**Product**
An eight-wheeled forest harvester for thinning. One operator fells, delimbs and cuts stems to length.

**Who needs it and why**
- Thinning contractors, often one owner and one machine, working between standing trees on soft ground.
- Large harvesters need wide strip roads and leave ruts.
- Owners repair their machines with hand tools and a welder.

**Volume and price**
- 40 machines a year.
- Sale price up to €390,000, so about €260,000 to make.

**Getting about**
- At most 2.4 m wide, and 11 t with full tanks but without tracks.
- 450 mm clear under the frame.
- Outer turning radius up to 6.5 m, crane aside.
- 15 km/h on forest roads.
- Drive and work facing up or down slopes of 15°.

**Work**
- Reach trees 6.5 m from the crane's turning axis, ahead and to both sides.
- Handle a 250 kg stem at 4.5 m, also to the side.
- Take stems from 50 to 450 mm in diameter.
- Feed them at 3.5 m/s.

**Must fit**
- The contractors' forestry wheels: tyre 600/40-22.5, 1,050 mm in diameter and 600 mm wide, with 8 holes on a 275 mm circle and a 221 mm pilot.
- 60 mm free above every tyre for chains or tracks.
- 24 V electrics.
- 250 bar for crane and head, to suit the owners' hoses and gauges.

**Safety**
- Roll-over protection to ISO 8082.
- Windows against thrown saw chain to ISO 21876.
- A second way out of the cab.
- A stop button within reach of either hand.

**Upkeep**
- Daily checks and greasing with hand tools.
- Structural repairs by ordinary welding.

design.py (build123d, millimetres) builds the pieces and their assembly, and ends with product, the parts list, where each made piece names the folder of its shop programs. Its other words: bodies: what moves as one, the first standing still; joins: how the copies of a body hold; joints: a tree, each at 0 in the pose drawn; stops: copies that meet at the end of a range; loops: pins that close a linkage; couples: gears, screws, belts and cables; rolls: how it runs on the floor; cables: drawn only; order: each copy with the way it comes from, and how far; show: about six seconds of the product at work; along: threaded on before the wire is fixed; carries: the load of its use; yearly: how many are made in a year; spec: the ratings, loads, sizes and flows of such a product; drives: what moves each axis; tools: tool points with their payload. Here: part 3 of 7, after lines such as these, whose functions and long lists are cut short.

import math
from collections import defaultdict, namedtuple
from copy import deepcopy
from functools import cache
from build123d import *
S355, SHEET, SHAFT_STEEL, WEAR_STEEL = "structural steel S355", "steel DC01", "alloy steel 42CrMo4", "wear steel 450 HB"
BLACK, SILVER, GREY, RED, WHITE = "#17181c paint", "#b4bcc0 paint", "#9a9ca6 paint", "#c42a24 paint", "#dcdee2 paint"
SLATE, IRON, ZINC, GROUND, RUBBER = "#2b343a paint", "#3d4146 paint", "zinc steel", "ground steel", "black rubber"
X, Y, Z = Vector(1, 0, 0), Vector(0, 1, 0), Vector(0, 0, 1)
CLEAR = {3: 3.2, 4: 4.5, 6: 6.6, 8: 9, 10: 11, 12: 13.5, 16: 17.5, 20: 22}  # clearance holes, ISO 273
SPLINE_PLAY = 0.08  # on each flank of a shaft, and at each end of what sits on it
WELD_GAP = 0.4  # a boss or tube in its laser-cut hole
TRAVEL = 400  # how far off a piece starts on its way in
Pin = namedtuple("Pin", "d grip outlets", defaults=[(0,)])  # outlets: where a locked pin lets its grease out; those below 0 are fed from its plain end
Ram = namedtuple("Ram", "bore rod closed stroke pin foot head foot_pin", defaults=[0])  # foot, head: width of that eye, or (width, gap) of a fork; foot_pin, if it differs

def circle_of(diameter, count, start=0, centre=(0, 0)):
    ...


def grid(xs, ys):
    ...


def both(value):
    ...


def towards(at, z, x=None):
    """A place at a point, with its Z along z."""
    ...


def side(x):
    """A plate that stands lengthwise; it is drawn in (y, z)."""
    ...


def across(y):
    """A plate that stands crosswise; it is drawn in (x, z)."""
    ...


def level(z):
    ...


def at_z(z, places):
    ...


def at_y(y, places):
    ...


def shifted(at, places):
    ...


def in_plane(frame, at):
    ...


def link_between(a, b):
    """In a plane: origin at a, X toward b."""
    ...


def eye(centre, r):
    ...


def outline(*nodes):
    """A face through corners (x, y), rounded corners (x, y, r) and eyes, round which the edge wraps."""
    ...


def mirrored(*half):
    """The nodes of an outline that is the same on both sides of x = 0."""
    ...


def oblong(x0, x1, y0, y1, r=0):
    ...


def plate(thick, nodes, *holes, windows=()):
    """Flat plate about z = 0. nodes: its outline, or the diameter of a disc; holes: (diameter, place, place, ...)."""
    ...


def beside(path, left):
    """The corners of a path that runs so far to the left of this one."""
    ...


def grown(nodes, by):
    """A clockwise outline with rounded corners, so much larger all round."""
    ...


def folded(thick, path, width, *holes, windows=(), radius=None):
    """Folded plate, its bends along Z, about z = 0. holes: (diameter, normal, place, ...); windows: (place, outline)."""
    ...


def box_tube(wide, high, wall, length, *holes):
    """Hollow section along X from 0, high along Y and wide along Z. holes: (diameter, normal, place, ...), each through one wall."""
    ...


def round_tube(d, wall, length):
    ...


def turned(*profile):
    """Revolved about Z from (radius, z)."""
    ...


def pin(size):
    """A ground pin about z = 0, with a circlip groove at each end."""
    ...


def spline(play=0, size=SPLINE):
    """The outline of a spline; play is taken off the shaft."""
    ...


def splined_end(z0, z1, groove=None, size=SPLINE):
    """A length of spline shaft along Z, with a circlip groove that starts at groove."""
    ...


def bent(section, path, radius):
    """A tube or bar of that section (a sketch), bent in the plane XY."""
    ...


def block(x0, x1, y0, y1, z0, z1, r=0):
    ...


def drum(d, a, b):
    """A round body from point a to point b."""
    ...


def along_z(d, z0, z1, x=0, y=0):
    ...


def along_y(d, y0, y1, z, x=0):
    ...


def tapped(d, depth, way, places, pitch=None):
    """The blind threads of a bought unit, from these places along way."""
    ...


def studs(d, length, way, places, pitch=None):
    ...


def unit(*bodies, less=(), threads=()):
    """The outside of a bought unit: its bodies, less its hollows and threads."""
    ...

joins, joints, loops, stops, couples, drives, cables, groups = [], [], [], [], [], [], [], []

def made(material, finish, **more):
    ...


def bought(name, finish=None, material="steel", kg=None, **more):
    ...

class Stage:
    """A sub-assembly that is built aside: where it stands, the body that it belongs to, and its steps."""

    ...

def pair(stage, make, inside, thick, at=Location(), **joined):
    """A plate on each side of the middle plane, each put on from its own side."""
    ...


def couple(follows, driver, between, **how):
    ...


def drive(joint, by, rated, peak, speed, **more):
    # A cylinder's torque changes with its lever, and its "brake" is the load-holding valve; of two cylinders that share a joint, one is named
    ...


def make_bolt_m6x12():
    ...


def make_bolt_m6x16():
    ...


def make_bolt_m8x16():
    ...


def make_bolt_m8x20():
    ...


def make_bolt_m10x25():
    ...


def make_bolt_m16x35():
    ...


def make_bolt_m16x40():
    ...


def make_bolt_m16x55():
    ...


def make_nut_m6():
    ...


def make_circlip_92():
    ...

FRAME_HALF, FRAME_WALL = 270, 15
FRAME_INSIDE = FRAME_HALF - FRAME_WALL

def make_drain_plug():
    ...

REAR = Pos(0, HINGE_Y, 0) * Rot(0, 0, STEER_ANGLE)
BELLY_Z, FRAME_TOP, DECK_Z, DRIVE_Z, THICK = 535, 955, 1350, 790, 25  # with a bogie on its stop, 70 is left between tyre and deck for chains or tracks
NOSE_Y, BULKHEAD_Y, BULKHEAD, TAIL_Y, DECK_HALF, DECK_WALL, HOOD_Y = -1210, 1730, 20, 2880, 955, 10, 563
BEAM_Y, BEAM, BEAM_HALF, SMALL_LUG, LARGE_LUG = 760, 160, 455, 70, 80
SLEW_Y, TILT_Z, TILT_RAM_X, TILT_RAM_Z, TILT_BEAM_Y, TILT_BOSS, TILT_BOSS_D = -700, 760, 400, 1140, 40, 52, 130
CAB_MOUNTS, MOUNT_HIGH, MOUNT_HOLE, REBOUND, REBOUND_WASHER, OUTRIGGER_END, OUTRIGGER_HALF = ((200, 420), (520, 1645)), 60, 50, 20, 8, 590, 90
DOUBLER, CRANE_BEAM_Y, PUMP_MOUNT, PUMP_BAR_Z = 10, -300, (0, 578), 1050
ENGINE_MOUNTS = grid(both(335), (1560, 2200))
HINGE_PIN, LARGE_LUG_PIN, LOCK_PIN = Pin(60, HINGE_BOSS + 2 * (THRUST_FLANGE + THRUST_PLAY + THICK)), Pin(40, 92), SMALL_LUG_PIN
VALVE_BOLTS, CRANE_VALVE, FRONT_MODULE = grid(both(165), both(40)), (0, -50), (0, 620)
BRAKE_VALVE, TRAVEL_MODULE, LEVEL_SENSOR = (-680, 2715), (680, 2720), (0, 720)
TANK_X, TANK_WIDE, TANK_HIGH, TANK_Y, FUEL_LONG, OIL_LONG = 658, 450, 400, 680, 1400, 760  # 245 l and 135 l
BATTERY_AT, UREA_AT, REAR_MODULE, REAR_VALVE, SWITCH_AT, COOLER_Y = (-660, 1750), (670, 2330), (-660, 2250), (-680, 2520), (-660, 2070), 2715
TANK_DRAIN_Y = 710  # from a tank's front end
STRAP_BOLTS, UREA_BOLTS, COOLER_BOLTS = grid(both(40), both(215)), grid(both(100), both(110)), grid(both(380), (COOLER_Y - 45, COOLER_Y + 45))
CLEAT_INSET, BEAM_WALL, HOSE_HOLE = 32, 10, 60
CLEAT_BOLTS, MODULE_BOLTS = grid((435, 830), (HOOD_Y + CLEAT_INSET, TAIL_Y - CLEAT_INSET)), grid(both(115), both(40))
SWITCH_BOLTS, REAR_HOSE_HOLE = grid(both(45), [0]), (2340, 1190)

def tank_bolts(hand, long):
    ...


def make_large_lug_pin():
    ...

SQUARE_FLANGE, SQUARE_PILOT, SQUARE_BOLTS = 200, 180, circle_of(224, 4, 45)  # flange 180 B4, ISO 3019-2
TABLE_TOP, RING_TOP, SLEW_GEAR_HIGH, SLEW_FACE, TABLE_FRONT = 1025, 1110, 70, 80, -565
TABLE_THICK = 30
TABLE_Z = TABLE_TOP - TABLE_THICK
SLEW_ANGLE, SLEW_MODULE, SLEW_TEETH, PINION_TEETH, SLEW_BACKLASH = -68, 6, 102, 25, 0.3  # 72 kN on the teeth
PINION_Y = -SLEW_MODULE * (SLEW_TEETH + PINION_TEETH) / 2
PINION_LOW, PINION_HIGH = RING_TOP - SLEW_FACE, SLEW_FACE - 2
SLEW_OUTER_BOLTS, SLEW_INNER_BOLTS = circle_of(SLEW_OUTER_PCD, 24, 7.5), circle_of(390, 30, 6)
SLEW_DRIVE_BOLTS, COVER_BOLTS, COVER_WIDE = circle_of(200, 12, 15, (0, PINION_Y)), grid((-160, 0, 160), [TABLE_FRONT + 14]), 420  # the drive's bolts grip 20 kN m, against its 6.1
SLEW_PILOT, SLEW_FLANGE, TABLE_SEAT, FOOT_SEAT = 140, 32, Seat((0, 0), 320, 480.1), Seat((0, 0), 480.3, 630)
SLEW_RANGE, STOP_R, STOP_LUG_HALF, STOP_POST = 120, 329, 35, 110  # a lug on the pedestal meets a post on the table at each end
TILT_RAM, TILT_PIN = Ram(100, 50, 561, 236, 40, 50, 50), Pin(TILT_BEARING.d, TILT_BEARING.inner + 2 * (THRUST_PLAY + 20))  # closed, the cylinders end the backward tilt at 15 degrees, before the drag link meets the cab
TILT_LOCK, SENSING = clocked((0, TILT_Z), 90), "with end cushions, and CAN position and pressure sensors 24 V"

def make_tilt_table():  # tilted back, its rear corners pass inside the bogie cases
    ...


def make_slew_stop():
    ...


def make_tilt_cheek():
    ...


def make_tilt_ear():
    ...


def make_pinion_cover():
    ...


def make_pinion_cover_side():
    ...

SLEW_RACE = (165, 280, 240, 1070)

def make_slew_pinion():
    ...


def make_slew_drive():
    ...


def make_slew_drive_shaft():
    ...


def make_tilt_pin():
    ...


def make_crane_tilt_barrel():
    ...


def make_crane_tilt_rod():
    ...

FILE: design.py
def fit_tilt_base(front, pedestal):
    s, wall = Stage("tilt base", Pos(0, SLEW_Y, 0)), FRAME_HALF - FRAME_WALL / 2
    table = s.put(make_tilt_table, level(TABLE_Z + TABLE_THICK / 2))
    s.put_all(make_tilt_cheek, [side(x + off) for x in both(wall) for off in both(TILT_PIN.grip / 2 - 10)], -Z, weld=table)
    s.put_all(make_tilt_ear, [side(x + off) for x in both(TILT_RAM_X) for off in both(LARGE_LUG_PIN.grip / 2 - 10)], weld=table)
    posts = s.put_all(make_slew_stop, [Rot(0, 0, hand * SLEW_RANGE) * towards((0, STOP_R, 0), Y * hand, -X * hand) for hand in (-1, 1)], weld=table)
    for hand, word in ((1, "left"), (-1, "right")):
        foot, head = ((hand * TILT_RAM_X, y, TILT_RAM_Z) for y in (TILT_BEAM_Y - LARGE_LUG - SLEW_Y, 0))
        ram = s.ram(f"{word} tilt", TILT_RAM, (make_crane_tilt_barrel, make_crane_tilt_rod), ("front frame", foot), ("tilt base", head), -X, Z)
        s.pin(make_large_lug_pin, LARGE_LUG_PIN, head, X * hand, out=Z * 300)
    # The ring's first tooth points along the boom; the pinion is clocked to mesh with it.
    at = Pos(0, PINION_Y) * Rot(0, 0, 90 + 180 / PINION_TEETH - SLEW_ANGLE * SLEW_TEETH / PINION_TEETH)
    motor = s.step([s.copy(make_slew_drive, Pos(0, PINION_Y)), s.copy(make_slew_drive_shaft, at, "slew pinion")], -Z)
    s.bolts(make_bolt_m16x55, at_z(TABLE_Z - SLEW_FLANGE, SLEW_DRIVE_BOLTS), -Z)
    pinion = s.put(make_slew_pinion, at * level(PINION_LOW), Z, "slew pinion")
    s.put(make_circlip_92, at * level(PINION_LOW + PINION_HIGH + SPLINE_PLAY), Z, "slew pinion", snap=motor[1])
    s.fit(pedestal, Z)
    s.bolts(make_bolt_m16x55, at_z(TABLE_Z, SLEW_INNER_BOLTS), -Z)
    cover = Stage("pinion cover", s.frame, s.body)
    pair(cover.within(side(0)), make_pinion_cover_side, COVER_WIDE / 2, 3, weld=cover.put(make_pinion_cover, side(0)))
    s.fit(cover, -Y)
    s.bolts(make_bolt_m8x20, at_z(TABLE_TOP + 3, COVER_BOLTS), Z)
    ends = [end - SLEW_ANGLE for end in both(SLEW_RANGE)]
    s.joint("slew", "tilt base", "pedestal", (0, 0, SLEW_RACE[3]), Z, ends)
    stops.extend({"joint": "slew", "at": end, "between": ["Pedestal foot-1", post]} for end, post in zip(ends, posts))
    s.joint("slew pinion", "tilt base", "slew pinion", (0, PINION_Y, TABLE_Z), Z)
    couple("slew pinion", "slew", [pinion, "Slew ring gear-1"], ratio=-SLEW_TEETH / PINION_TEETH)
    drive("slew", motor, 22000, 25000, 25)
    front.fit(s, Z)
    for hand in (1, -1):
        front.locked_pin(make_tilt_pin, TILT_PIN, s.frame * side(hand * wall) * TILT_LOCK * Rot(90 + 90 * hand, 0, 0), "tilt base", Z * 130 - Y * 700)  # the nipples face inward, and are reached over the nose
        front.pin(make_large_lug_pin, LARGE_LUG_PIN, (hand * TILT_RAM_X, TILT_BEAM_Y - LARGE_LUG, TILT_RAM_Z), X * hand, out=Z * 300)
    front.joint("crane tilt", "front frame", "tilt base", (wall, SLEW_Y, TILT_Z), X, (-15, 20))
    drive("crane tilt", ram, 98000, 105000, 5)  # two cylinders pull 147 kN each on a lever of 0.36 to 0.38 m


# ---------------------------------------------------------------- I/O module: one board in a sealed case, on each deck, on the front frame, in the cab and in the head

BOARD, BOARD_THICK, BOARD_Z, BOARD_HOLES = (160, 90), 1.6, 12, grid(both(74), both(39))
CASE, CASE_FLANGE, CASE_SCREWS, GLANDS, GLAND_Z = (200, 120, 56), 6, grid(both(92), both(52)), (-55, 0, 55), 36
MODULE_CASE = "die-cast enclosure 200 x 120 x 60, IP67, with flanges, lid seal and three cable glands M25"
CASE_THREADS = [*tapped(3, 8, -Z, at_z(BOARD_Z, BOARD_HOLES)), *tapped(4, 12, -Z, at_z(CASE[2], CASE_SCREWS))]


@made("FR4", "green")
def make_valve_driver_board():
    with BuildPart() as board:
        with BuildSketch():
            RectangleRounded(*BOARD, 3)
            with Locations(*BOARD_HOLES):
                Circle(CLEAR[3] / 2, mode=Mode.SUBTRACT)
        extrude(amount=BOARD_THICK)
    return board.part


@bought(MODULE_CASE, "aluminium", "aluminium A380", threads=CASE_THREADS)
def make_module_case():
    x, y, high = CASE[0] / 2, CASE[1] / 2, CASE[2]
    shell = unit(block(-x, x, -y, y, 0, high), block(-128, 128, -52, 52, 0, CASE_FLANGE), *[along_y(30, -y - 20, -y, GLAND_Z, at) for at in GLANDS],
                 less=[block(4 - x, x - 4, 4 - y, y - 4, 4, high), *[along_y(17, -y - 20, 4 - y, GLAND_Z, at) for at in GLANDS], *[along_z(CLEAR[6], 0, CASE_FLANGE, *at) for at in MODULE_BOLTS]])
    return unit(shell, *[along_z(7, 4, BOARD_Z, *at) for at in BOARD_HOLES], *[along_z(13, 4, high, *at) for at in CASE_SCREWS], threads=CASE_THREADS)


@bought("lid with seal for die-cast enclosure 200 x 120", "aluminium", "aluminium A380")
def make_module_lid():
    return plate(4, oblong(*both(CASE[0] / 2), *both(CASE[1] / 2)), (CLEAR[4], *CASE_SCREWS))


@bought("ISO7045 M3x6")
def make_board_screw():
    return turned((0, -6), (1.5, -6), (1.5, 0), (2.8, 0), (2.8, 2.4, 1.2), (0, 2.4))


@bought("ISO4762 M4x12")
def make_lid_screw():
    return unit(along_z(4, -12, 0), along_z(7, 0, 4), less=[extrude(Plane.XY.offset(1.5) * outline(*circle_of(3.46, 6)), amount=2.5, dir=Z)])


modules = {}


def fit_module(on, name, at):
    s = modules[name] = Stage(f"{name} module", on.frame * at, on.body)
    s.put(make_module_case)
    s.put(make_valve_driver_board, level(BOARD_Z))
    s.bolts(make_board_screw, at_z(BOARD_Z + BOARD_THICK, BOARD_HOLES), Z)
    s.put(make_module_lid, level(CASE[2] + 2))
    s.bolts(make_lid_screw, at_z(CASE[2] + 4, CASE_SCREWS), Z)
    on.within(at).fit(s, Z)
    on.within(at).bolts(make_bolt_m6x12, at_z(CASE_FLANGE, MODULE_BOLTS), Z)


# ---------------------------------------------------------------- Engine, pumps, cooler and tanks, in the rear frame's sizes

HOOD_TOP, SPINE_WALL = 2050, 4
CRANK_Z, BELL_Y, BLOCK_Y, PUMP_BOLTS = 1330, 1440, (1560, 2280), grid(both(90.5), [0])  # flywheel housing SAE 3; the travel pump has the four-bolt flange, the others SAE C with two
ENGINE = "four-cylinder diesel 4.4 l, 130 kW, 750 Nm, stage V, with controller, starter, 24 V 120 A alternator, refrigerant compressor, flywheel coupling and insulated exhaust treatment"
EXHAUST_AT, CLEANER_AT, TAILPIPE_D, ENGINE_FOOT = (0, 1330, 1770), (0, 900, 1850), 88.9, 20
SHIELD, SHIELD_X, SHIELD_Z, SHIELD_TOP, TRAY_Y, TURBO_SHIELD_Y = 1.5, 352, 1605, 1910, (1170, 1490), (1493, 2070)  # they keep the exhaust's heat from tanks and hoses, and oil spray from the exhaust
TRAY_BOLTS, TURBO_SHIELD_BOLTS = grid(both(150), (1385, 1420)), grid([195], (1650, 2010))
SNORKEL_X, SNORKEL_D, PUMP_STAY = -110, 150, 12


def pump_threads(y, bolts=PUMP_BOLTS):
    return tapped(16, 38, Y, at_y(y, shifted((0, CRANK_Z), bolts)))


ENGINE_THREADS = [*pump_threads(BELL_Y, SQUARE_BOLTS), *tapped(8, 16, Z, at_z(SHIELD_Z, [*TRAY_BOLTS, *TURBO_SHIELD_BOLTS]))]


def spline_socket(y):
    return towards((0, y, CRANK_Z), Y, X) * extrude(outline(*spline()), amount=50, dir=Z)


@bought(ENGINE, IRON, "cast iron", 400, threads=ENGINE_THREADS)
def make_engine():
    (y0, y1), seat = BLOCK_Y, DECK_Z + MOUNT_HIGH
    return unit(block(-170, 170, y0, y1, 1230, 1560, 20), block(-130, 130, y0, y1, 1540, 1830, 10), block(-105, 105, y0 + 20, y1 - 20, 1800, 1925, 25),  # crankcase, head, rocker cover
                block(-145, 145, y0 + 40, y1 - 30, 1040, 1260, 30), along_y(450, BELL_Y, y0, CRANK_Z),  # sump, flywheel housing
                *[block(-385, 385, y - 45, y + 45, seat, seat + ENGINE_FOOT) for y in {y for _, y in ENGINE_MOUNTS}],
                along_y(80, y0 + 40, y1 - 60, 1720, 160), along_y(170, 1800, 1880, 1720, 250), along_y(150, 1930, 2010, 1720, 250), along_y(70, 1720, 2060, 1720, 250),  # manifold, turbochargers
                block(120, 250, 1820, 1990, 1690, 1750), along_y(90, y0 + 60, y1 - 60, 1740, -160),
                along_y(150, 2080, y1, 1560, -225), along_y(110, y0 + 80, 1880, 1450, -215), *[drum(95, (205, y, 1400), (205, y, 1570)) for y in (1750, 1880)],  # alternator, starter, filters
                block(-120, 120, 1370, y0 + 10, 1540, EXHAUST_AT[2] - 130), along_y(120, 2080, y1, 1520, 220),  # the exhaust's bracket, compressor
                block(-170, 170, 1370, 1435, SHIELD_Z, SHIELD_Z + 22), *[block(120, x + 20, y - 20, y + 20, SHIELD_Z, SHIELD_Z + 22) for x, y in TURBO_SHIELD_BOLTS],
                less=[along_y(400, BELL_Y + 40, y0 - 10, CRANK_Z), along_y(70.2, BELL_Y, y1, CRANK_Z), along_y(SQUARE_PILOT, BELL_Y, BELL_Y + 40, CRANK_Z),
                      *[drum(CLEAR[16], (x, y, seat), (x, y, seat + ENGINE_FOOT)) for x, y in ENGINE_MOUNTS]], threads=ENGINE_THREADS)


@bought(ENGINE, GROUND, kg=70)
def make_crankshaft():
    y0, y1 = BLOCK_Y
    return unit(along_y(380, y0 - 55, y0 - 10.5, CRANK_Z), along_y(70, BELL_Y + 12, y1 + 10, CRANK_Z), along_y(170, y1 + 0.5, y1 + 40, CRANK_Z), less=[spline_socket(BELL_Y + 12)])


@bought(ENGINE, "stainless steel", "stainless steel 304", 48)
def make_exhaust_treatment():
    _, y, z = EXHAUST_AT
    return unit(drum(250, (-330, y, z), (330, y, z)), block(-120, 120, y - 60, y + 110, z - 130, z - 60), drum(80, (250, y, z - 50), (250, 1720, z - 50)),
                drum(TAILPIPE_D, (0, y, z), (0, y, HOOD_TOP + 50)), less=[drum(TAILPIPE_D - 4, (0, y, z + 100), (0, y, HOOD_TOP + 50))])


def heat_shield(path, span, bolts, *holes, windows=()):
    middle = sum(span) / 2
    return folded(SHIELD, path, span[1] - span[0], (CLEAR[8], Y, *[(x, SHIELD_Z - SHIELD / 2, middle - y) for x, y in bolts]), *holes, windows=windows, radius=3)


@made("stainless steel 304", "stainless steel")
def make_exhaust_shield():
    low = SHIELD_Z - SHIELD / 2
    return heat_shield(mirrored((SHIELD_X, SHIELD_TOP), (SHIELD_X, low)), TRAY_Y, TRAY_BOLTS, (40, X, (SHIELD_X, EXHAUST_AT[2], 0)),
                       windows=[(across(sum(TRAY_Y) / 2).inverse() * level(low), oblong(-123, 123, 1367, TRAY_Y[1] + 10, 3))])


@made("stainless steel 304", "stainless steel")
def make_turbo_shield():
    low = SHIELD_Z - SHIELD / 2
    return heat_shield(((135, low), (SHIELD_X, low), (SHIELD_X, SHIELD_TOP)), TURBO_SHIELD_Y, TURBO_SHIELD_BOLTS)


PUMP_FLANGE = 22
Pump = namedtuple("Pump", "name face long size bolts pilot flange", defaults=[PUMP_BOLTS, 127, (224, 150)])
TRAVEL_PUMP = Pump("closed-circuit travel pump 125 cm3, 400 bar, with charge pump and through drive", BELL_Y, 290, 220, SQUARE_BOLTS, SQUARE_PILOT, (SQUARE_FLANGE, SQUARE_FLANGE))
HEAD_PUMP = Pump("load-sensing piston pump 130 cm3, 250 bar, with through drive", BELL_Y - 290, 270, 210)
CRANE_PUMP = Pump("load-sensing piston pump 85 cm3, 250 bar, with through drive", BELL_Y - 560, 230, 190)


def pump_case(pump):
    y, back, half = pump.face, pump.face - pump.long, pump.size / 2
    wide, high = pump.flange
    return unit(along_y(pump.pilot - 0.06, y, y + 10, CRANK_Z), block(*both(wide / 2), y - PUMP_FLANGE, y, CRANK_Z - high / 2, CRANK_Z + high / 2), along_y(140, y - 97, y, CRANK_Z),
                block(-half, half, back + 20, y - 92, CRANK_Z - half, CRANK_Z + half, 25), block(-112, 112, back, back + 45, CRANK_Z - 75, CRANK_Z + 75),
                block(-45, 45, back + 60, back + 150, CRANK_Z, CRANK_Z + half + 45, 5),
                less=[along_y(70.2, back, y + 10, CRANK_Z), along_y(127, back, back + 11, CRANK_Z), along_y(130.4, back + 70, back + 130, CRANK_Z),
                      *[along_y(CLEAR[16], y - PUMP_FLANGE, y, CRANK_Z + z, x) for x, z in pump.bolts]], threads=pump_threads(back))


def pump_shaft(pump):
    y, back = pump.face, pump.face - pump.long
    return unit(towards((0, y, CRANK_Z), Y, X) * splined_end(0, 60), along_y(70, back + 12, y, CRANK_Z), along_y(130, back + 70.5, back + 129.5, CRANK_Z), less=[spline_socket(back + 12)])


def pump_part(pump, kg):
    return bought(pump.name, BLACK, "cast iron", kg, threads=pump_threads(pump.face - pump.long))


@pump_part(TRAVEL_PUMP, 62)
def make_travel_pump():
    return pump_case(TRAVEL_PUMP)


@bought(TRAVEL_PUMP.name, GROUND)
def make_travel_pump_shaft():
    return pump_shaft(TRAVEL_PUMP)


@pump_part(HEAD_PUMP, 52)
def make_head_pump():
    return pump_case(HEAD_PUMP)


@bought(HEAD_PUMP.name, GROUND)
def make_head_pump_shaft():
    return pump_shaft(HEAD_PUMP)


@pump_part(CRANE_PUMP, 34)
def make_crane_pump():
    return pump_case(CRANE_PUMP)


@bought(CRANE_PUMP.name, GROUND)
def make_crane_pump_shaft():
    return pump_shaft(CRANE_PUMP)


PUMP_TAIL, PUMP_FOOT_Z = CRANE_PUMP.face - CRANE_PUMP.long, PUMP_BAR_Z + MOUNT_HIGH


@made(S355, BLACK)
def make_pump_stay():  # it closes the last through drive, and rests the pumps' tail on a fifth rubber mount
    return plate(PUMP_STAY, mirrored((50, PUMP_FOOT_Z + PUMP_STAY), (50, CRANK_Z - 90, 30), (112, CRANK_Z - 30, 15), (112, CRANK_Z + 75, 40)), (CLEAR[16], *shifted((0, CRANK_Z), PUMP_BOLTS)))


@made(S355, BLACK)
def make_pump_stay_foot():
    return plate(PUMP_STAY, oblong(-55, 55, PUMP_MOUNT[1] - 50, PUMP_TAIL + 6, 5), (CLEAR[16], PUMP_MOUNT))


COOLER, FAN_Z, FAN_Y = "cooler pack for water, charge air and 500 l/min of oil, with cold bypass, condenser, dryer and 560 fan on a gear motor", 1670, COOLER_Y - 85
COOLER_HALF, COOLER_TOP, COOLER_BACK = 450, 2 * FAN_Z - DECK_Z, COOLER_Y + 65
COOLER_THREADS = tapped(10, 22, Z, at_z(DECK_Z, COOLER_BOLTS))


@bought(COOLER, "aluminium", "aluminium 6061-T6", 85, threads=COOLER_THREADS)
def make_cooler():
    y = COOLER_Y
    return unit(block(*both(COOLER_HALF), y - 130, COOLER_BACK, DECK_Z, COOLER_TOP, 6), along_y(100, y - 230, y - 120, FAN_Z),
                less=[along_y(580, y - 122, y - 45, FAN_Z), along_y(25.2, y - 200, y - 122, FAN_Z), along_y(60.4, y - 200, y - 160, FAN_Z),
                      *[block(x, x + 20, y - 130, COOLER_BACK, FAN_Z - high, FAN_Z + high) for x in (*range(-270, -60, 30), *range(70, 270, 30)) for high in [math.sqrt(290**2 - (abs(x + 10) + 12)**2) // 10 * 10]]],
                threads=COOLER_THREADS)


@bought(COOLER, "black plastic", "PA6-GF30")
def make_fan():
    blade = Rot(30, 0, 0) * block(60, 272, -55, 55, -2, 2)
    return towards((0, FAN_Y, FAN_Z), Y, X) * unit(drum(170, (0, 0, -32), (0, 0, 32)), drum(25, (0, 0, -80), (0, 0, 0)), drum(60, (0, 0, -114.5), (0, 0, -75.5)),
                                                 *[Rot(0, 0, 360 * k / 7) * deepcopy(blade) for k in range(7)])


CLEANER_BOLTS = shifted(CLEANER_AT, grid(both(70), both(60)))


@bought("air cleaner, 9 m3/min, with inlet tube, cyclone and safety element", "black plastic", "PP", 6, threads=tapped(8, 16, -Z, at_z(HOOD_TOP - SPINE_WALL, CLEANER_BOLTS)))
def make_air_cleaner():
    _, y, z = CLEANER_AT
    return unit(drum(240, (-220, y, z), (220, y, z)), drum(255, (-240, y, z), (-190, y, z)), block(-90, 90, y - 80, y + 80, z, HOOD_TOP - SPINE_WALL), drum(90, (200, y, z), (280, y, z)),
                along_y(SNORKEL_D, HOOD_Y + 0.5, y, z, SNORKEL_X), less=[along_y(SNORKEL_D - 6, HOOD_Y, y - 125, z, SNORKEL_X)], threads=tapped(8, 16, -Z, at_z(HOOD_TOP - SPINE_WALL, CLEANER_BOLTS)))


# A tank is drawn from the deck under its front end.
TANK_WALL, TANK_RAISE, TANK_PORT, PORT_BOLTS, PORT_THICK, PORT_INSET = 3, 12, 90, circle_of(120, 4, 45), 12, 170
TANK_TOP, SUCTION_AT, SUCTION_D = TANK_RAISE + TANK_HIGH, grid((130, 330, 640), [55]), 60.3  # a stub for each pump
STUB, STUB_OUT, SUCTION_VALVE = 70, 60, 100
CASE_OIL_AT, CASE_OIL_D, BAFFLE_X, BAFFLE_Y = (250, 190), 26.9, 90, 200  # the returning oil goes forward round the baffle before a pump draws it


def tank_shell(long, *holes):
    x, low = (TANK_WIDE - TANK_WALL) / 2, TANK_RAISE + TANK_WALL / 2
    return folded(TANK_WALL, ((-x, TANK_TOP - TANK_WALL), (-x, low), (x, low), (x, TANK_TOP - TANK_WALL)), long, (CLEAR[16], Y, (0, low, long / 2 - TANK_DRAIN_Y)), *holes)


def tank_ports(long):
    return grid([0], (PORT_INSET, long - PORT_INSET))


def tank_top(long):
    return plate(TANK_WALL, oblong(*both(TANK_WIDE / 2), 0, long), (TANK_PORT, *tank_ports(long)))


@made(S355, BLACK)
def make_fuel_tank_shell():
    return tank_shell(FUEL_LONG)


@made(S355, BLACK)
def make_fuel_tank_top():
    return tank_top(FUEL_LONG)


@made(S355, BLACK)
def make_oil_tank_shell():
    stubs = (SUCTION_D, SUCTION_AT), (CASE_OIL_D, [CASE_OIL_AT])
    return tank_shell(OIL_LONG, *[(d + WELD_GAP, X, *[((TANK_WIDE - TANK_WALL) / 2, z, OIL_LONG / 2 - y) for y, z in spots]) for d, spots in stubs])


@made(S355, BLACK)
def make_oil_tank_top():
    return tank_top(OIL_LONG)


@made(S355, BLACK)
def make_tank_end():
    middle = TANK_WALL / 2
    return folded(TANK_WALL, ((-50, middle), (-middle, middle), (-middle, TANK_TOP + 4)), TANK_WIDE + 8, (CLEAR[8], Y, *[(-30, middle, x) for x in both(170)]))


@made(S355, BLACK)
def make_tank_flange():
    return plate(PORT_THICK, 150, (TANK_PORT, (0, 0)), (8, *PORT_BOLTS))


@made(S355, BLACK)
def make_suction_stub():
    return round_tube(SUCTION_D, 4, STUB)


@made(S355, BLACK)
def make_case_oil_stub():
    return round_tube(CASE_OIL_D, 2.6, STUB)


@made(S355, BLACK)
def make_tank_baffle():
    low = TANK_RAISE + TANK_WALL
    return plate(TANK_WALL, ((BAFFLE_Y, low), (OIL_LONG - 20, low), (OIL_LONG, low + 20), (OIL_LONG, TANK_TOP - 40), (BAFFLE_Y, TANK_TOP - 40, 20)))


@made(S355, BLACK)
def make_tank_drain_boss():
    return plate(TANK_RAISE, 45, (16, (0, 0)))


@bought(f"suction ball valve DN 50 with lockable lever, sealed clamp coupling for a {SUCTION_D} pipe, and hose tail", "aluminium", "aluminium 6061-T6")
def make_suction_valve():  # drawn open, in one piece
    body = turned((SUCTION_D / 2, -30), (40, -30), (40, 0), (46, 6), (46, 60), (30, 66), (30, SUCTION_VALVE), (25, SUCTION_VALVE), (25, 0), (SUCTION_D / 2, 0))
    return unit(body, drum(20, (0, 40, 33), (0, 56, 33)), block(-10, 10, 54, 60, 20, 150, 2))


def tank_fitting(*parts):
    return unit(drum(145, (0, 0, 0), (0, 0, 10)), *parts, less=[drum(CLEAR[8], (x, y, 0), (x, y, 10)) for x, y in PORT_BOLTS])


@bought("tank filler with strainer, breather cap and gasket", "black plastic", "PA6", 0.6)
def make_tank_filler():
    return tank_fitting(drum(75, (0, 0, -120), (0, 0, 50)), turned((0, 45), (48, 45), (48, 75, 8), (0, 75)))


@bought("fuel level sender 24 V with suction and return pipes and gasket", "aluminium", "aluminium 6061-T6")
def make_fuel_sender():
    return tank_fitting(drum(70, (0, 0, 0), (0, 0, 40)), drum(30, (0, 0, -400), (0, 0, 0)))


@bought("tank-top return filter 10 um, 500 l/min, with level switch and gasket", "aluminium", "aluminium 6061-T6")
def make_return_filter():
    return tank_fitting(drum(86, (0, 0, -330), (0, 0, 0)), turned((0, 0), (46, 0), (46, 95, 8), (0, 95)), drum(60, (0, 0, 55), (0, 85, 55)))


UREA_THREADS = tapped(8, 16, Z, at_z(0, UREA_BOLTS))


@bought("heated urea tank 20 l with dosing pump", "white plastic", "HDPE", 7, threads=UREA_THREADS)
def make_urea_tank():
    return unit(block(-135, 135, -145, 145, 0, 310, 15), drum(70, (50, -60, 300), (50, -60, 345)), drum(100, (-50, 50, 300), (-50, 50, 335)), threads=UREA_THREADS)


VALVE_FOOT, SECTIONS, PORT_Y, PORT_Z, COIL_Z = 14, range(-120, 121, 48), 25, 130, 60


VALVE = "load-sensing valve, six sections, 250 bar, twelve coils 24 V 0.75 A, with a pressure limit, load-holding and port relief valves in each section"


def valve_bank(worked=SECTIONS):
    sections = [(x - 23.5, x + 23.5) for x in SECTIONS]
    return unit(block(-180, 180, -55, 55, 0, VALVE_FOOT), block(-148, 148, -48, 48, 0, 105), *[block(*x, -52, 52, 10, 115, 2) for x in sections],
                *[along_y(36, -85, 85, COIL_Z, x) for x in worked], *[along_z(26, 110, PORT_Z, *at) for at in grid(SECTIONS, both(PORT_Y))],
                less=[drum(CLEAR[10], (x, y, 0), (x, y, VALVE_FOOT)) for x, y in VALVE_BOLTS])


@bought(VALVE, BLACK, "cast iron", 30)
def make_sectional_valve():
    return valve_bank()


LOCK_SECTION = 1


@bought("load-sensing valve, six sections, 250 bar, ten coils 24 V 0.75 A, with port relief valves: one steering spool, one make-up section of 10 bar without a spool, "
        "and four spools with a shut centre and a fourth, float position that opens both ports to the tank", BLACK, "cast iron", 30)
def make_chassis_valve():
    return valve_bank([x for n, x in enumerate(SECTIONS) if n != LOCK_SECTION])


@bought("brake valve 24 V: proportional service brake, parking brake that vents when the current is off, charging valve and two 0.75 l accumulators", BLACK, "cast iron", 14)
def make_brake_valve():
    accumulator = turned((0, 80), (16, 80), (16, 100), (60, 100, 40), (60, 220, 50), (0, 220))
    return unit(block(-180, 180, -55, 55, 0, VALVE_FOOT), block(-148, 148, -45, 45, 0, 85, 3), *[Pos(x, 0) * deepcopy(accumulator) for x in (-85, 45)], *[along_z(36, 80, 140, 128, y) for y in both(22)],
                less=[along_z(CLEAR[10], 0, VALVE_FOOT, *at) for at in VALVE_BOLTS])


BATTERY, STRAP, TRAY = (353, 175, 190), 3, 8  # size L5, EN 50342
PLUS_POST, MINUS_POST, POST_HIGH = (145, 45), (-145, 45), 18
BATTERIES = [Pos(*BATTERY_AT, DECK_Z) * Rot(0, 0, turn) * Pos(0, BATTERY[1] / 2) for turn in (180, 0)]  # the front one is turned round, so that its plus lies beside the other's minus


@bought("starter battery 12 V 95 Ah", "black plastic", "lead-acid cell", 23)
def make_battery():
    long, wide, high = BATTERY
    return unit(block(*both(long / 2), *both(wide / 2), 0, high, 5), *[along_z(d, high, high + POST_HIGH, *at) for d, at in ((19.5, PLUS_POST), (17.9, MINUS_POST))])


@made(SHEET, BLACK)
def make_battery_strap():
    y, low, top = BATTERY[1] + STRAP / 2, TRAY + STRAP / 2, BATTERY[2] + STRAP / 2
    return folded(STRAP, mirrored((235, low), (y, low), (y, top)), 120, (CLEAR[8], Y, *[(y, low, x) for x, y in STRAP_BOLTS]))


@made(S355, BLACK)
def make_battery_frame():
    return plate(TRAY, oblong(-195, 195, -235, 235, 15), (CLEAR[8], *STRAP_BOLTS), windows=[oblong(*both(BATTERY[0] / 2 + 0.3), *both(BATTERY[1] + 0.3))])


@bought("battery main switch 24 V 250 A with fuse box and stop relay", "#c42a24 plastic", "PA6", 0.7)
def make_main_switch():
    return unit(block(-58, 58, -40, 40, 0, 8), block(-34, 34, -40, 40, 0, 60, 4), drum(24, (0, 0, 60), (0, 0, 80)), block(-30, 30, -6, 6, 76, 96, 2),
                less=[drum(CLEAR[6], (x, y, 0), (x, y, 8)) for x, y in SWITCH_BOLTS])


def fit_engine(rear):
    s = Stage("power pack", REAR, rear.body)
    engine = s.step([s.copy(make_engine), s.copy(make_crankshaft, body="crankshaft"), s.copy(make_exhaust_treatment)], Z)
    for pump, case, shaft in ((TRAVEL_PUMP, make_travel_pump, make_travel_pump_shaft), (HEAD_PUMP, make_head_pump, make_head_pump_shaft), (CRANE_PUMP, make_crane_pump, make_crane_pump_shaft)):
        s.step([s.copy(case), s.copy(shaft, body="crankshaft")], -Y)
        for x, z in pump.bolts:  # with a ring spanner, as on any such pump
            s.bolts(make_bolt_m16x55, [(x, pump.face - PUMP_FLANGE, CRANK_Z + z)], -Y, path=[-Y * 57, X * 4 * x])
    stay = Stage("pump stay", REAR, rear.body)
    stay.put(make_pump_stay, across(PUMP_TAIL - PUMP_STAY / 2), weld=stay.put(make_pump_stay_foot, level(PUMP_FOOT_Z + PUMP_STAY / 2)))
    s.fit(stay, -Y)
    s.bolts(make_bolt_m16x40, at_y(PUMP_TAIL - PUMP_STAY, shifted((0, CRANK_Z), PUMP_BOLTS)), -Y)
    rear.fit(s, Z)
    rear.bolts(make_bolt_m16x35, [(*PUMP_MOUNT, PUMP_FOOT_Z + PUMP_STAY)], Z)
    rear.bolts(make_bolt_m16x40, at_z(DECK_Z + MOUNT_HIGH + ENGINE_FOOT, ENGINE_MOUNTS), Z)
    for make, span, holes, way in ((make_exhaust_shield, TRAY_Y, TRAY_BOLTS, -Y), (make_turbo_shield, TURBO_SHIELD_Y, TURBO_SHIELD_BOLTS, X)):
        rear.put(make, across(sum(span) / 2), way)
        rear.bolts(make_bolt_m8x16, at_z(SHIELD_Z - SHIELD, holes), -Z, path=[-Z * 20, way * TRAVEL])
    rear.joint("engine", rear.body, "crankshaft", (0, BLOCK_Y[0] + 100, CRANK_Z), Y)
    drive("engine", engine[:2], 620, 750, 12000, brake=False)
    cooler = rear.step([rear.copy(make_cooler), rear.copy(make_fan, body="fan")], Z)
    rear.put(make_duct_seal, across(COOLER_BACK + SEAL_THICK / 2), Y, glue=cooler[0])
    rear.bolts(make_bolt_m10x25, at_z(DECK_Z - DECK_WALL, COOLER_BOLTS), -Z)
    rear.joint("fan", rear.body, "fan", (0, FAN_Y - 60, FAN_Z), Y)
    drive("fan", cooler, 25, 40, 14400, brake=False)


def fit_tank(rear, name, hand, long, shell, top, fittings):
    s = Stage(name, REAR * Pos(hand * TANK_X, TANK_Y, DECK_Z), rear.body)
    body = s.put(shell, across(long / 2))
    if hand < 0:
        s.put(make_tank_baffle, side(BAFFLE_X), weld=body)
    s.put(make_tank_drain_boss, Pos(0, TANK_DRAIN_Y, TANK_RAISE / 2), -Z, weld=body)
    lid = s.put(top, level(TANK_TOP - TANK_WALL / 2), weld=body)
    for y, way in ((0, Y), (long, -Y)):
        s.put(make_tank_end, towards((0, y, 0), X * way.Y, way), -way, weld=[body, lid])
    s.put_all(make_tank_flange, [Pos(*at, TANK_TOP + PORT_THICK / 2) for at in tank_ports(long)], weld=lid)
    if hand < 0:
        mouth = lambda at: towards((TANK_WIDE / 2 + STUB_OUT, *at), X, Y)
        s.put(make_case_oil_stub, mouth(CASE_OIL_AT) * level(-STUB / 2), X, weld=body)
        for stub, at in zip(s.put_all(make_suction_stub, [mouth(at) * level(-STUB / 2) for at in SUCTION_AT], X, weld=body), SUCTION_AT):
            s.put(make_suction_valve, mouth(at), X, clamp=stub)
    s.bolts(make_drain_plug, [(0, TANK_DRAIN_Y, 0)], -Z)
    for make, at in zip(fittings, tank_ports(long)):
        s.put(make, Pos(*at, TANK_TOP + PORT_THICK))
        s.bolts(make_bolt_m8x20, at_z(TANK_TOP + PORT_THICK + 10, shifted(at, PORT_BOLTS)), Z)
    rear.fit(s, [Z * 110, X * hand * 900])
    rear.bolts(make_bolt_m8x16, at_z(DECK_Z + TANK_WALL, tank_bolts(hand, long)), Z)


def fit_valve(s, at, z, make=make_sectional_valve):
    s.put(make, Pos(*at, z))
    s.bolts(make_bolt_m10x25, at_z(z + VALVE_FOOT, shifted(at, VALVE_BOLTS)), Z)


def fill_deck(rear):
    fit_engine(rear)
    fit_tank(rear, "fuel tank", 1, FUEL_LONG, make_fuel_tank_shell, make_fuel_tank_top, (make_tank_filler, make_fuel_sender))
    fit_tank(rear, "oil tank", -1, OIL_LONG, make_oil_tank_shell, make_oil_tank_top, (make_tank_filler, make_return_filter))
    rear.put(make_urea_tank, Pos(*UREA_AT, DECK_Z))
    rear.bolts(make_bolt_m8x20, at_z(DECK_Z - DECK_WALL, shifted(UREA_AT, UREA_BOLTS)), -Z, path=[-Z * 24, X * 600])
    rear.put(make_battery_frame, Pos(*BATTERY_AT, DECK_Z + TRAY / 2))
    for at in BATTERIES:
        rear.put(make_battery, at)
    rear.put(make_battery_strap, Pos(*BATTERY_AT, DECK_Z) * side(0))
    rear.bolts(make_bolt_m8x20, at_z(DECK_Z + TRAY + STRAP, shifted(BATTERY_AT, STRAP_BOLTS)), Z)
    rear.put(make_main_switch, Pos(*SWITCH_AT, DECK_Z))
    rear.bolts(make_bolt_m6x16, at_z(DECK_Z + 8, shifted(SWITCH_AT, SWITCH_BOLTS)), Z)
    fit_valve(rear, REAR_VALVE, DECK_Z, make_chassis_valve)
    fit_valve(rear, BRAKE_VALVE, DECK_Z, make_brake_valve)
    fit_module(rear, "rear", Pos(*REAR_MODULE, DECK_Z))
    fit_module(rear, "travel", Pos(*TRAVEL_MODULE, DECK_Z))


# ---------------------------------------------------------------- Hood: two walls, a spine and two gull-wing hatches

HOOD_HALF, SHOULDER, HOOD_WALL, HATCH_WALL, SPINE_HALF, APRON_Z = 950, 450, 3, 2, 150, 1140
HOOD_LONG, HOOD_MIDDLE = TAIL_Y - HOOD_Y, (HOOD_Y + TAIL_Y) / 2
KNUCKLE, LEAF, LEAF_HOLES = 8, 4, grid([30], both(30))
HATCH_AXIS, HATCH_OPEN, HATCH_HINGES, HATCH_RIBS = (SPINE_HALF + 3, HOOD_TOP + KNUCKLE), 70, both(800), both(650)
STRUT_INSET, STRUT_FOOT, STRUT_LUG, STRUT_X, STRUT_PAD = 50, (760, DECK_Z + 43), 35, 420, 3  # two struts lift 275 N m open, against 200 of the hatch
STRUT_HEAD = (STRUT_X, HOOD_TOP - HATCH_WALL - STRUT_PAD - STRUT_LUG)
STRUT_SHUT, STRUT_OPEN = (math.dist(STRUT_FOOT, tuple((Vector(STRUT_HEAD) - Vector(HATCH_AXIS)).rotate(Axis.Z, a) + Vector(HATCH_AXIS))[:2]) for a in (0, HATCH_OPEN))
STRUT_PIN = Pin(12, 24)
HATCH_VENTS = grid([hand * z for z in (160, 380, 800) for hand in (1, -1)], range(DECK_Z + 45, 1580, 20))  # the cooler's air comes in here
LATCH_Z, PANEL_HOLE, KEEPER_DEEP = DECK_Z + 120, 22.5, 12
TAIL_LAMPS, TAIL_WIRES = grid((-680, -560, 560, 680), [1720]), grid(both(620), [1800])
DUCT_HALF, DUCT_WALL, DUCT_BEND, DUCT_GAP, DUCT_FLOOR = 400, 2, 20, 10, 5  # the cooler's air can only leave through the rear wall
DUCT_PATH = mirrored((DUCT_HALF, DECK_Z), (DUCT_HALF, COOLER_TOP - 15))
SEAL_WIDE, SEAL_THICK = 16, 14
OUTLET_SLOTS = [oblong(x - 120, x + 120, z, z + 38, 10) for x in (-260, 0, 260) for z in range(DECK_Z + 20, COOLER_TOP - 60, 50)]  # 0.33 m2


def hood_path(inset, low, start=HATCH_AXIS[0] + 3, thick=0):
    """The hood's right-hand outline in (x, z), so far inside the skin."""
    return (start, HOOD_TOP - inset), (HOOD_HALF - inset, HOOD_TOP - inset, SHOULDER - inset - thick / 2), (HOOD_HALF - inset, low)


@made(SHEET, SILVER)
def make_hood_front():
    _, corner, foot = hood_path(0, APRON_Z)
    return plate(HOOD_WALL, mirrored(corner, (*foot, 30), (FRAME_HALF + 15, APRON_Z), (FRAME_HALF + 15, 1480, 60)),  # the diesel draws outside air through the slots
                 windows=[oblong(SNORKEL_X - 50, SNORKEL_X + 50, CLEANER_AT[2] + z - 7, CLEANER_AT[2] + z + 7, 4) for z in range(-40, 41, 20)])


@made(SHEET, SLATE)
def make_hood_rear():
    _, corner, foot = hood_path(0, DECK_Z - DECK_WALL)
    return plate(HOOD_WALL, mirrored(corner, foot), (CLEAR[8], *TAIL_LAMPS), (SHEET_HOLE, *TAIL_WIRES), windows=OUTLET_SLOTS)

@made(SHEET, SLATE)
def make_cooler_duct():
    return folded(DUCT_WALL, DUCT_PATH, TAIL_Y - COOLER_BACK - DUCT_GAP, radius=DUCT_BEND)


@bought(f"self-adhesive strip of EPDM sponge, {SEAL_WIDE} x {SEAL_THICK}", RUBBER, "foam")
def make_duct_seal():  # it lies on the cooler's frame, and the duct's edge presses into it
    return folded(SEAL_WIDE, DUCT_PATH, SEAL_THICK, radius=DUCT_BEND - (SEAL_WIDE - DUCT_WALL) / 2)


@made(S355, SLATE)
def make_duct_floor():  # it closes the frame's well under cooler and duct
    return plate(DUCT_FLOOR, oblong(*both(FRAME_INSIDE), COOLER_Y - 65, TAIL_Y))


@made(S355, SILVER)
def make_hood_spine():
    x, z = SPINE_HALF - SPINE_WALL / 2, HOOD_TOP - SPINE_WALL / 2
    on_top = lambda places: [(x, z, HOOD_MIDDLE - y) for x, y in places]
    return folded(SPINE_WALL, mirrored((x, z - 45), (x, z)), HOOD_LONG, (TAILPIPE_D + 16, Y, *on_top([EXHAUST_AT[:2]])), (CLEAR[8], Y, *on_top(CLEANER_BOLTS)),
                  (CLEAR[6], Y, *[(hand * (HATCH_AXIS[0] - u), z, y + v) for hand in (1, -1) for y in HATCH_HINGES for u, v in LEAF_HOLES]), radius=6)


@made(S355, SLATE)
def make_hood_rim():
    return folded(HOOD_WALL, hood_path(HATCH_WALL + HOOD_WALL / 2, DECK_Z + 3, SPINE_HALF + 40, HOOD_WALL), 30)


@made(S355, SLATE)
def make_hood_cleat():
    return plate(8, oblong(DUCT_HALF + 10, 850, *both(CLEAT_INSET)), (8, *[(x, 0) for x, y in CLEAT_BOLTS if y < HOOD_MIDDLE]))


@made(S355, SLATE)
def make_strut_lug():
    return plate(5, (eye((0, 0), 15), (-STRUT_LUG, 30), (-STRUT_LUG, -30)), (STRUT_PIN.d, (0, 0)))


@made(S355, SILVER)
def make_strut_pad():
    return plate(STRUT_PAD, oblong(-45, 45, -18, 18, 6))


@made(SHEET, SILVER)
def make_hatch():
    top = HOOD_TOP - HATCH_WALL / 2
    return folded(HATCH_WALL, hood_path(HATCH_WALL / 2, DECK_Z + 4, thick=HATCH_WALL), HOOD_LONG - 6, (PANEL_HOLE, X, (HOOD_HALF - HATCH_WALL / 2, LATCH_Z, 0)),
                  (CLEAR[6], Y, *[(HATCH_AXIS[0] + u, top, y + v) for y in HATCH_HINGES for u, v in LEAF_HOLES]),
                  windows=[(towards((HOOD_HALF - HATCH_WALL / 2, high, along), X, Z), oblong(-90, 90, -5, 5)) for along, high in HATCH_VENTS])


@made(S355, SILVER)
def make_hatch_rib():
    return plate(4, (*hood_path(HATCH_WALL, DECK_Z + 30, SPINE_HALF + 20), *hood_path(HATCH_WALL + 25, DECK_Z + 60, SPINE_HALF + 50)[::-1]))


@made(S355, SLATE)
def make_hatch_keeper():
    return plate(KEEPER_DEEP - HATCH_WALL, mirrored((45, DECK_Z), (25, LATCH_Z - 25, 8)))


# A hinge lies on the plane y = -KNUCKLE, its pin along Z; the wing opens from +X toward +Y.
HINGE = "stainless butt hinge 100 x 90 x 4, with a stop at 90 degrees"


def hinge_leaf(hand, *knuckles):
    x0, x1 = sorted((hand * (KNUCKLE + 1), hand * 45))
    parts = [part for z in knuckles for part in (drum(2 * KNUCKLE, (0, 0, z[0]), (0, 0, z[1])), block(*sorted((0, hand * 12)), -KNUCKLE, LEAF - KNUCKLE, *z))]
    return unit(block(x0, x1, -KNUCKLE, LEAF - KNUCKLE, -50, 50), *parts, less=[along_y(CLEAR[6], -KNUCKLE, 0, z, hand * x) for x, z in LEAF_HOLES])


@bought(HINGE, "stainless steel", "stainless steel 304")
def make_hinge_leaf():
    return unit(hinge_leaf(-1, (-50, -25.2), (25.2, 50)), drum(8, (0, 0, -30), (0, 0, 30)), *[block(-6, KNUCKLE - LEAF, 0, 24, *z) for z in ((-50, -38), (38, 50))])


@bought(HINGE, "stainless steel", "stainless steel 304")
def make_hinge_wing():
    return unit(hinge_leaf(1, (-25, 25)), less=[drum(8.2, (0, 0, -25), (0, 0, 25))])


# A latch stands on the panel's outer face, z = 0; shut, its cam points along +X behind the keeper.
LATCH, CAM_Z = "lockable quarter-turn latch with T handle and detent, M22 x 1.5", -KEEPER_DEEP - 0.3
PANEL_THREAD, SPINDLE_THREAD = studs(22, KEEPER_DEEP, -Z, [(0, 0, 0)]), tapped(6, 15, Z, [(0, 0, CAM_Z - 3.8)])


@bought(LATCH, "black plastic", "zinc", threads=PANEL_THREAD)
def make_latch_body():
    return turned((6.1, -KEEPER_DEEP), (11, -KEEPER_DEEP), (11, 0), (19, 0), (17, 8), (6.1, 8))


@bought(LATCH, "black plastic", "zinc", threads=SPINDLE_THREAD)
def make_latch_handle():
    return unit(along_z(12, CAM_Z, 20), block(-4, 4, -4, 4, CAM_Z - 3.8, CAM_Z), along_z(24, 8.2, 30), block(-10, 10, -45, 45, 24, 40, 4), threads=SPINDLE_THREAD)


@bought("latch cam 42 x 4, for an 8 mm square", ZINC)
def make_latch_cam():
    return unit(block(-11, 42, -10, 10, CAM_Z - 4, CAM_Z), less=[block(-4.03, 4.03, -4.03, 4.03, CAM_Z - 4, CAM_Z)])


@bought("panel nut M22 x 1.5, 3.5 thick", ZINC, threads=tapped(22, 3.5, Z, [(0, 0, 0)]))
def make_panel_nut():
    return unit(extrude(outline(*circle_of(31, 6)), amount=3.5, dir=Z), less=[along_z(22, 0, 3.5)])


def strut_between(shut, wide_open):
    """A gas strut that is at the end of its stroke when its door is open, and has 10 to spare when it is shut."""
    return Ram(20, 10, shut - 10, wide_open - shut + 10, STRUT_PIN.d, 12, 12)


def gas_strut(size, newtons, finish):
    return bought(f"gas strut 24/10, {newtons} N, stroke {size.stroke:.0f}, {size.closed + size.stroke:.0f} extended, eyes {size.pin}", finish)


def strut_eye(x, way):
    return unit(along_z(22, -6, 6, x), drum(10, (x, 0, 0), (x + way * 30, 0, 0)), less=[along_z(STRUT_PIN.d, -6, 6, x)])


def strut_tube(size):
    room = 65 + size.stroke
    return unit(strut_eye(0, 1), drum(24, (28, 0, 0), (room + 30, 0, 0)), less=[drum(size.bore, (45, 0, 0), (room, 0, 0)), drum(size.rod + 0.1, (room, 0, 0), (room + 30, 0, 0))])


def strut_rod(size):
    return unit(strut_eye(size.closed, -1), drum(size.rod, (45, 0, 0), (size.closed - 28, 0, 0)), drum(size.bore - 0.1, (45, 0, 0), (65, 0, 0)))


STRUT = strut_between(STRUT_SHUT, STRUT_OPEN)


@gas_strut(STRUT, 650, BLACK)
def make_strut_tube():
    return strut_tube(STRUT)


@gas_strut(STRUT, 650, "chrome")
def make_strut_rod():
    return strut_rod(STRUT)


@made(SHAFT_STEEL, GROUND)
def make_strut_pin():
    return pin(STRUT_PIN)


# A work lamp shines along +Z; it is tapped in its top and in its back.
LAMP, LAMP_HIGH, LAMP_DEEP = "LED work lamp 24 V 40 W, IP69K", 70, 60
LAMP_THREADS = [*tapped(8, 16, -Y, [(0, LAMP_HIGH / 2, 0)]), *tapped(8, 16, Z, [(0, 0, -LAMP_DEEP / 2)])]


@bought(LAMP, BLACK, "aluminium A380", 0.6, threads=LAMP_THREADS)
def make_lamp():
    return unit(block(-45, 45, *both(LAMP_HIGH / 2), *both(LAMP_DEEP / 2), 4), less=[block(-38, 38, -28, 28, LAMP_DEEP / 2 - 4, LAMP_DEEP / 2)], threads=LAMP_THREADS)


@bought(LAMP, "white plastic", "PC")
def make_lamp_lens():
    return block(-38, 38, -28, 28, LAMP_DEEP / 2 - 4, LAMP_DEEP / 2)


def fit_lamps(s, ats, way, wall, path=None):
    """Lamps on a wall of that thickness; way is +Y or -Z, the side of theirs that lies on it."""
    for at in ats:
        lamp = s.within(at)
        lamp.step([lamp.copy(make_lamp), lamp.copy(make_lamp_lens)], Z)
        lamp.bolts(make_bolt_m8x16, [way * (wall + (LAMP_HIGH if way == Y else LAMP_DEEP) / 2)], way, path=path)


def fit_latch(door, name, at, thick):
    s = door.within(at)
    latch = s.step([s.copy(make_latch_body), s.copy(make_latch_handle, body=name)], Z)
    s.bolts(make_panel_nut, [(0, 0, -thick)], -Z)
    s.joint(name, door.body, name, (0, 0, 0), Z, holds_by=latch)
    s.put(make_latch_cam, way=-Z, body=name)
    s.bolts(make_bolt_m6x12, [(0, 0, CAM_Z - 4)], -Z, name)


def fit_hinges(door, on, ats, thick):
    """Hinges on a hatch's outer face, with bolts and nuts."""
    for at in ats:
        s = door.within(at)
        s.step([s.copy(make_hinge_wing), s.copy(make_hinge_leaf, body=on)], Y)
        s.bolts(make_bolt_m6x16, at_y(LEAF - KNUCKLE, LEAF_HOLES), Y)
        s.bolts(make_nut_m6, at_y(-KNUCKLE - thick, LEAF_HOLES), -Y)


def screw_hinges(s, ats, through):
    """The fixed leaves, through a sheet of that thickness into nuts."""
    holes = [(-x, z) for x, z in LEAF_HOLES]
    for at in ats:
        s.within(at).bolts(make_bolt_m6x16, at_y(LEAF - KNUCKLE, holes), Y)
        s.within(at).bolts(make_nut_m6, at_y(-KNUCKLE - through, holes), -Y)


def fit_hatch(hood, name, rim):
    """One hatch, seen from the hood's middle: X outward, Y up."""
    s, ends = Stage(name, hood.frame), both(HOOD_LONG / 2 - STRUT_INSET)
    skin = s.put(make_hatch)
    s.put_all(make_hatch_rib, [level(z) for z in HATCH_RIBS], -X - Y, weld=skin)
    for z in ends:
        pad = s.put(make_strut_pad, towards((STRUT_X, HOOD_TOP - HATCH_WALL - STRUT_PAD / 2, z), Y, X), -Y, weld=skin)
        s.lugs(make_strut_lug, (*STRUT_HEAD, z), Z, -Y, STRUT.head, 5, pad)
    hinges = [Pos(*HATCH_AXIS, z) for z in HATCH_HINGES]
    fit_hinges(s, hood.body, hinges, HATCH_WALL)
    fit_latch(s, f"{name} latch", towards((HOOD_HALF, LATCH_Z, 0), X, -Y), HATCH_WALL)
    hood.fit(s, Y)
    screw_hinges(hood, hinges, SPINE_WALL)
    for z, end in zip(ends, "AB"):
        foot, head, below = (*STRUT_FOOT, z), (*STRUT_HEAD, z), [-X * 35 - Y * 10, -Z * math.copysign(100, z), -Y * 900]
        hood.ram(f"{name} strut {end}", STRUT, (make_strut_tube, make_strut_rod), (hood.body, foot), (name, head), Z, below)
        for at, body in ((foot, hood.body), (head, name)):
            hood.pin(make_strut_pin, STRUT_PIN, at, -Z * math.copysign(1, z), body, below)
    hood.joint(name, hood.body, name, (*HATCH_AXIS, 0), Z, (0, HATCH_OPEN), after={f"{name} latch": 90}, holds_by="hand")  # its gas struts hold it open
    stops.append({"joint": name, "at": 0, "between": [skin, rim]})


def fit_hood(rear):
    s = Stage("hood", REAR, rear.body)
    spine = s.put(make_hood_spine, across(HOOD_MIDDLE))
    walls = {-1: s.put(make_hood_front, across(HOOD_Y - HOOD_WALL / 2), -Y, weld=spine), 1: s.put(make_hood_rear, across(TAIL_Y + HOOD_WALL / 2), Y, weld=spine)}
    halves = {name: s.within(Pos(0, HOOD_MIDDLE, 0) * towards((0, 0, 0), -Y * hand, X * hand)) for name, hand in (("left hatch", 1), ("right hatch", -1))}
    rims = {}
    for (name, half), hand in zip(halves.items(), (1, -1)):
        for end in (1, -1):
            wall, z = walls[-end * hand], end * HOOD_LONG / 2
            rims[name] = half.put(make_hood_rim, level(z - end * 15), X + Y, weld=wall)
            cleat = half.put(make_hood_cleat, towards((0, DECK_Z + 4, z - end * CLEAT_INSET), Y, X), -Y, weld=wall)
            half.lugs(make_strut_lug, (*STRUT_FOOT, z - end * STRUT_INSET), Z, Y, STRUT.foot, 5, cleat)
    s.put(make_cooler_duct, across((COOLER_BACK + DUCT_GAP + TAIL_Y) / 2), [-Y * 120, -Z * 900], weld=walls[1])
    s.put_all(make_sheet_grommet, [towards(at, Y) for at in at_y(TAIL_Y + HOOD_WALL, TAIL_WIRES)], Y, press=walls[1])
    fit_lamps(s, [towards((x, TAIL_Y + HOOD_WALL + LAMP_DEEP / 2, z), Y, -X) for x, z in TAIL_LAMPS], -Z, HOOD_WALL)
    for name, half in halves.items():
        fit_hatch(half, name, rims[name])
    s.put(make_air_cleaner, way=-Z)
    s.bolts(make_bolt_m8x16, at_z(HOOD_TOP, CLEANER_BOLTS), Z)
    rear.fit(s, Z)
    for hand in (1, -1):
        rear.bolts(make_bolt_m8x20, [(hand * x, y, DECK_Z - DECK_WALL) for x, y in CLEAT_BOLTS], -Z)


# ---------------------------------------------------------------- Cab: two bent hoops, cross tubes, skins and bonded glass; its side is drawn in (y, z)

FLOOR_Z, FLOOR, SKIN, GLASS, HOOP, HOOP_WALL, HOOP_X, HOOP_BEND, FOOTWELL, ARCH_Z = 1130, 6, 4, 16, 60, 6, 585, 200, 344, 1404
FLOOR_TOP, CAB_INSIDE = FLOOR_Z + FLOOR, HOOP_X + HOOP / 2
CAB_HALF, SKIN_BEND = CAB_INSIDE + SKIN, HOOP_BEND + HOOP / 2
HOOP_PATH = ((305, ARCH_Z), (305, 1700), (610, 2930), (1430, 2930), (1690, 1450), (1690, FLOOR_TOP))
CAB_FRONT, CAB_REAR, ROOF_Z = HOOP_PATH[0][0] - HOOP / 2, HOOP_PATH[-1][0] + HOOP / 2, HOOP_PATH[2][1] + HOOP / 2 + SKIN
FRONT_SLOPE, REAR_SLOPE = link_between(*HOOP_PATH[1:3]), link_between(*HOOP_PATH[3:5])  # X along the pillar, Y outward
WINDSCREEN, REAR_WINDOW, PANE_HALF, PANE_LAP = (60, 1078), (330, 1445), 575, 18  # the middles of their cross tubes, along the pillars
ARCH_PATH = ((CAB_FRONT, ARCH_Z - SKIN / 2), (771, ARCH_Z - SKIN / 2), (1086, FLOOR_TOP + SKIN / 2), (1135, FLOOR_TOP + SKIN / 2))
SIDE_WINDOW = ((345, 1610, 60), (653, 2875, 140), (1384, 2875, 140), (1543, 1970, 70))
DOORWAY = ((352, 1450, 30), (352, 1660, 100), (653, 2875, 140), (1384, 2875, 140), (1564, 1850, 100), (1564, 1170, 30), (1135, 1170, 30), (795, 1450, 60))
DOOR_LAP, DOOR_OPEN, DOOR_SEAL, DOOR_RAIL, DOOR_RAIL_Y, DOOR_RAIL_Z = 15, 90, 6, 40, (440, 1545), 1590  # the door lies on the wall, and presses its hollow seal from 6 to 4
DOOR_WINDOW, DOOR_HINGE_Y, DOOR_HINGES, DOOR_LATCH, SOCKET_AT = grown(SIDE_WINDOW, -45), 1581, (1250, DOOR_RAIL_Z, 2550), (375, 1515), (1150, 1280)
DOOR_FACE = CAB_INSIDE + KEEPER_DEEP
DOOR_STANDOFF, DOOR_LUG, DOOR_STRAP, DOOR_FLANGE, DOOR_HEEL = 32, 15, 15, 1.5, 55
DOOR_PIN = Pin(20, DOOR_STRAP + 2 * (DOOR_FLANGE + DOOR_LUG))  # the same pin as at the head's grip cylinders
STRIKER_D, STRIKER_IN, STRIKER_PAD, LOCK_BASE, LOCK_BUTTON, LOCK_BOLTS = 12, 37, 15, 6, (-45, 0), grid((-80, -200), [0])
DOOR_AXIS, DOOR_STRUT_FOOT, DOOR_STRUT_HEAD = (CAB_HALF + DOOR_STANDOFF, DOOR_HINGE_Y), (495, 1440), (DOOR_FACE - SKIN - DOOR_RAIL - STRUT_LUG, 737)  # 90 N m hold the open door on a slope of 10 degrees, which asks 68
VISOR_Z, VISOR_Y, VISOR_HALF, VISOR_POSTS = 3100, (750, 1000), 560, both(270)
FRONT_LAMPS = grid([135 * (k - 3.5) for k in range(8)], [VISOR_Y[0] + LAMP_DEEP / 2])
SIDE_LAMPS, ROOF_LAMP_AT, ANTENNA_AT = grid(both(VISOR_HALF - LAMP_DEEP / 2), (862, 955)), 245, (0, 900)
SEAT_AT, HEATER_AT, CAB_MODULE, FUSE_BOX_AT, CABLE_HOLE = (0, 1150), (-400, 1350), (330, 1300), (330, 1500), (0, 1480)
HEATER_FLUES, FLOOR_HOLE, SHEET_HOLE = shifted(HEATER_AT, grid([-30], both(30))), 32, 20  # the heater breathes and exhausts under the floor
SEAT_BOLTS, HEATER_BOLTS, PEDAL_BOLTS = grid(both(125), both(125)), grid(both(40), both(100)), grid([0], both(60))
PEDALS, CLIMATE_BOLTS, WIPER_AT = grid(both(110), [540]), grid(both(300), (1060, 1220)), (160, 400)
CLIMATE_HOLES, FRESH_AIR_AT, FRESH_AIR_D = grid((-100, -150, -200), [1570]), (0, 1170), 100  # refrigerant there and back, and the drain
CAB_FOOT, CAB_FOOT_Z, FOOTWELL_TUBE_Y = 12, FRAME_TOP + MOUNT_HIGH, CAB_MOUNTS[0][1]
EXIT_OPENING, EXIT_PANE, EXIT_RUBBER = grown(DOOR_WINDOW, PANE_LAP + 8), grown(DOOR_WINDOW, PANE_LAP), 28  # the right window is the second way out: a ring pulls its rubber's filler strip, and the pane is pushed out
DASH_PATH, DASH_WIDE, SCREENS, SCREEN_BOLTS, STOP_AT = ((CAB_FRONT, 1600), (470, 1600), (420, 1790)), 780, both(145), grid(both(37.5), both(37.5)), 335
DASH, SCREEN_AT, DASH_CABLES = link_between(*DASH_PATH[1:]), 125, 350


def skin_path(*path):
    """The middle line of a skin that lies on the hoops along this stretch of them."""
    first, *corners, last = beside(path, (HOOP + SKIN) / 2)
    return first, *[(*at, SKIN_BEND) for at in corners], last


def on_slope(slope, at):
    return in_plane(slope, (at, 0))


@made(S355, SILVER)
def make_cab_hoop():
    outside, inside = (outline(*oblong(*both(HOOP / 2 - wall), *both(HOOP / 2 - wall), 2 * HOOP_WALL - wall)) for wall in (0, HOOP_WALL))
    return bent(outside - inside, HOOP_PATH, HOOP_BEND)


@made(S355, BLACK)
def make_cab_cross_tube():
    return box_tube(HOOP, HOOP, HOOP_WALL, 2 * HOOP_X - HOOP)
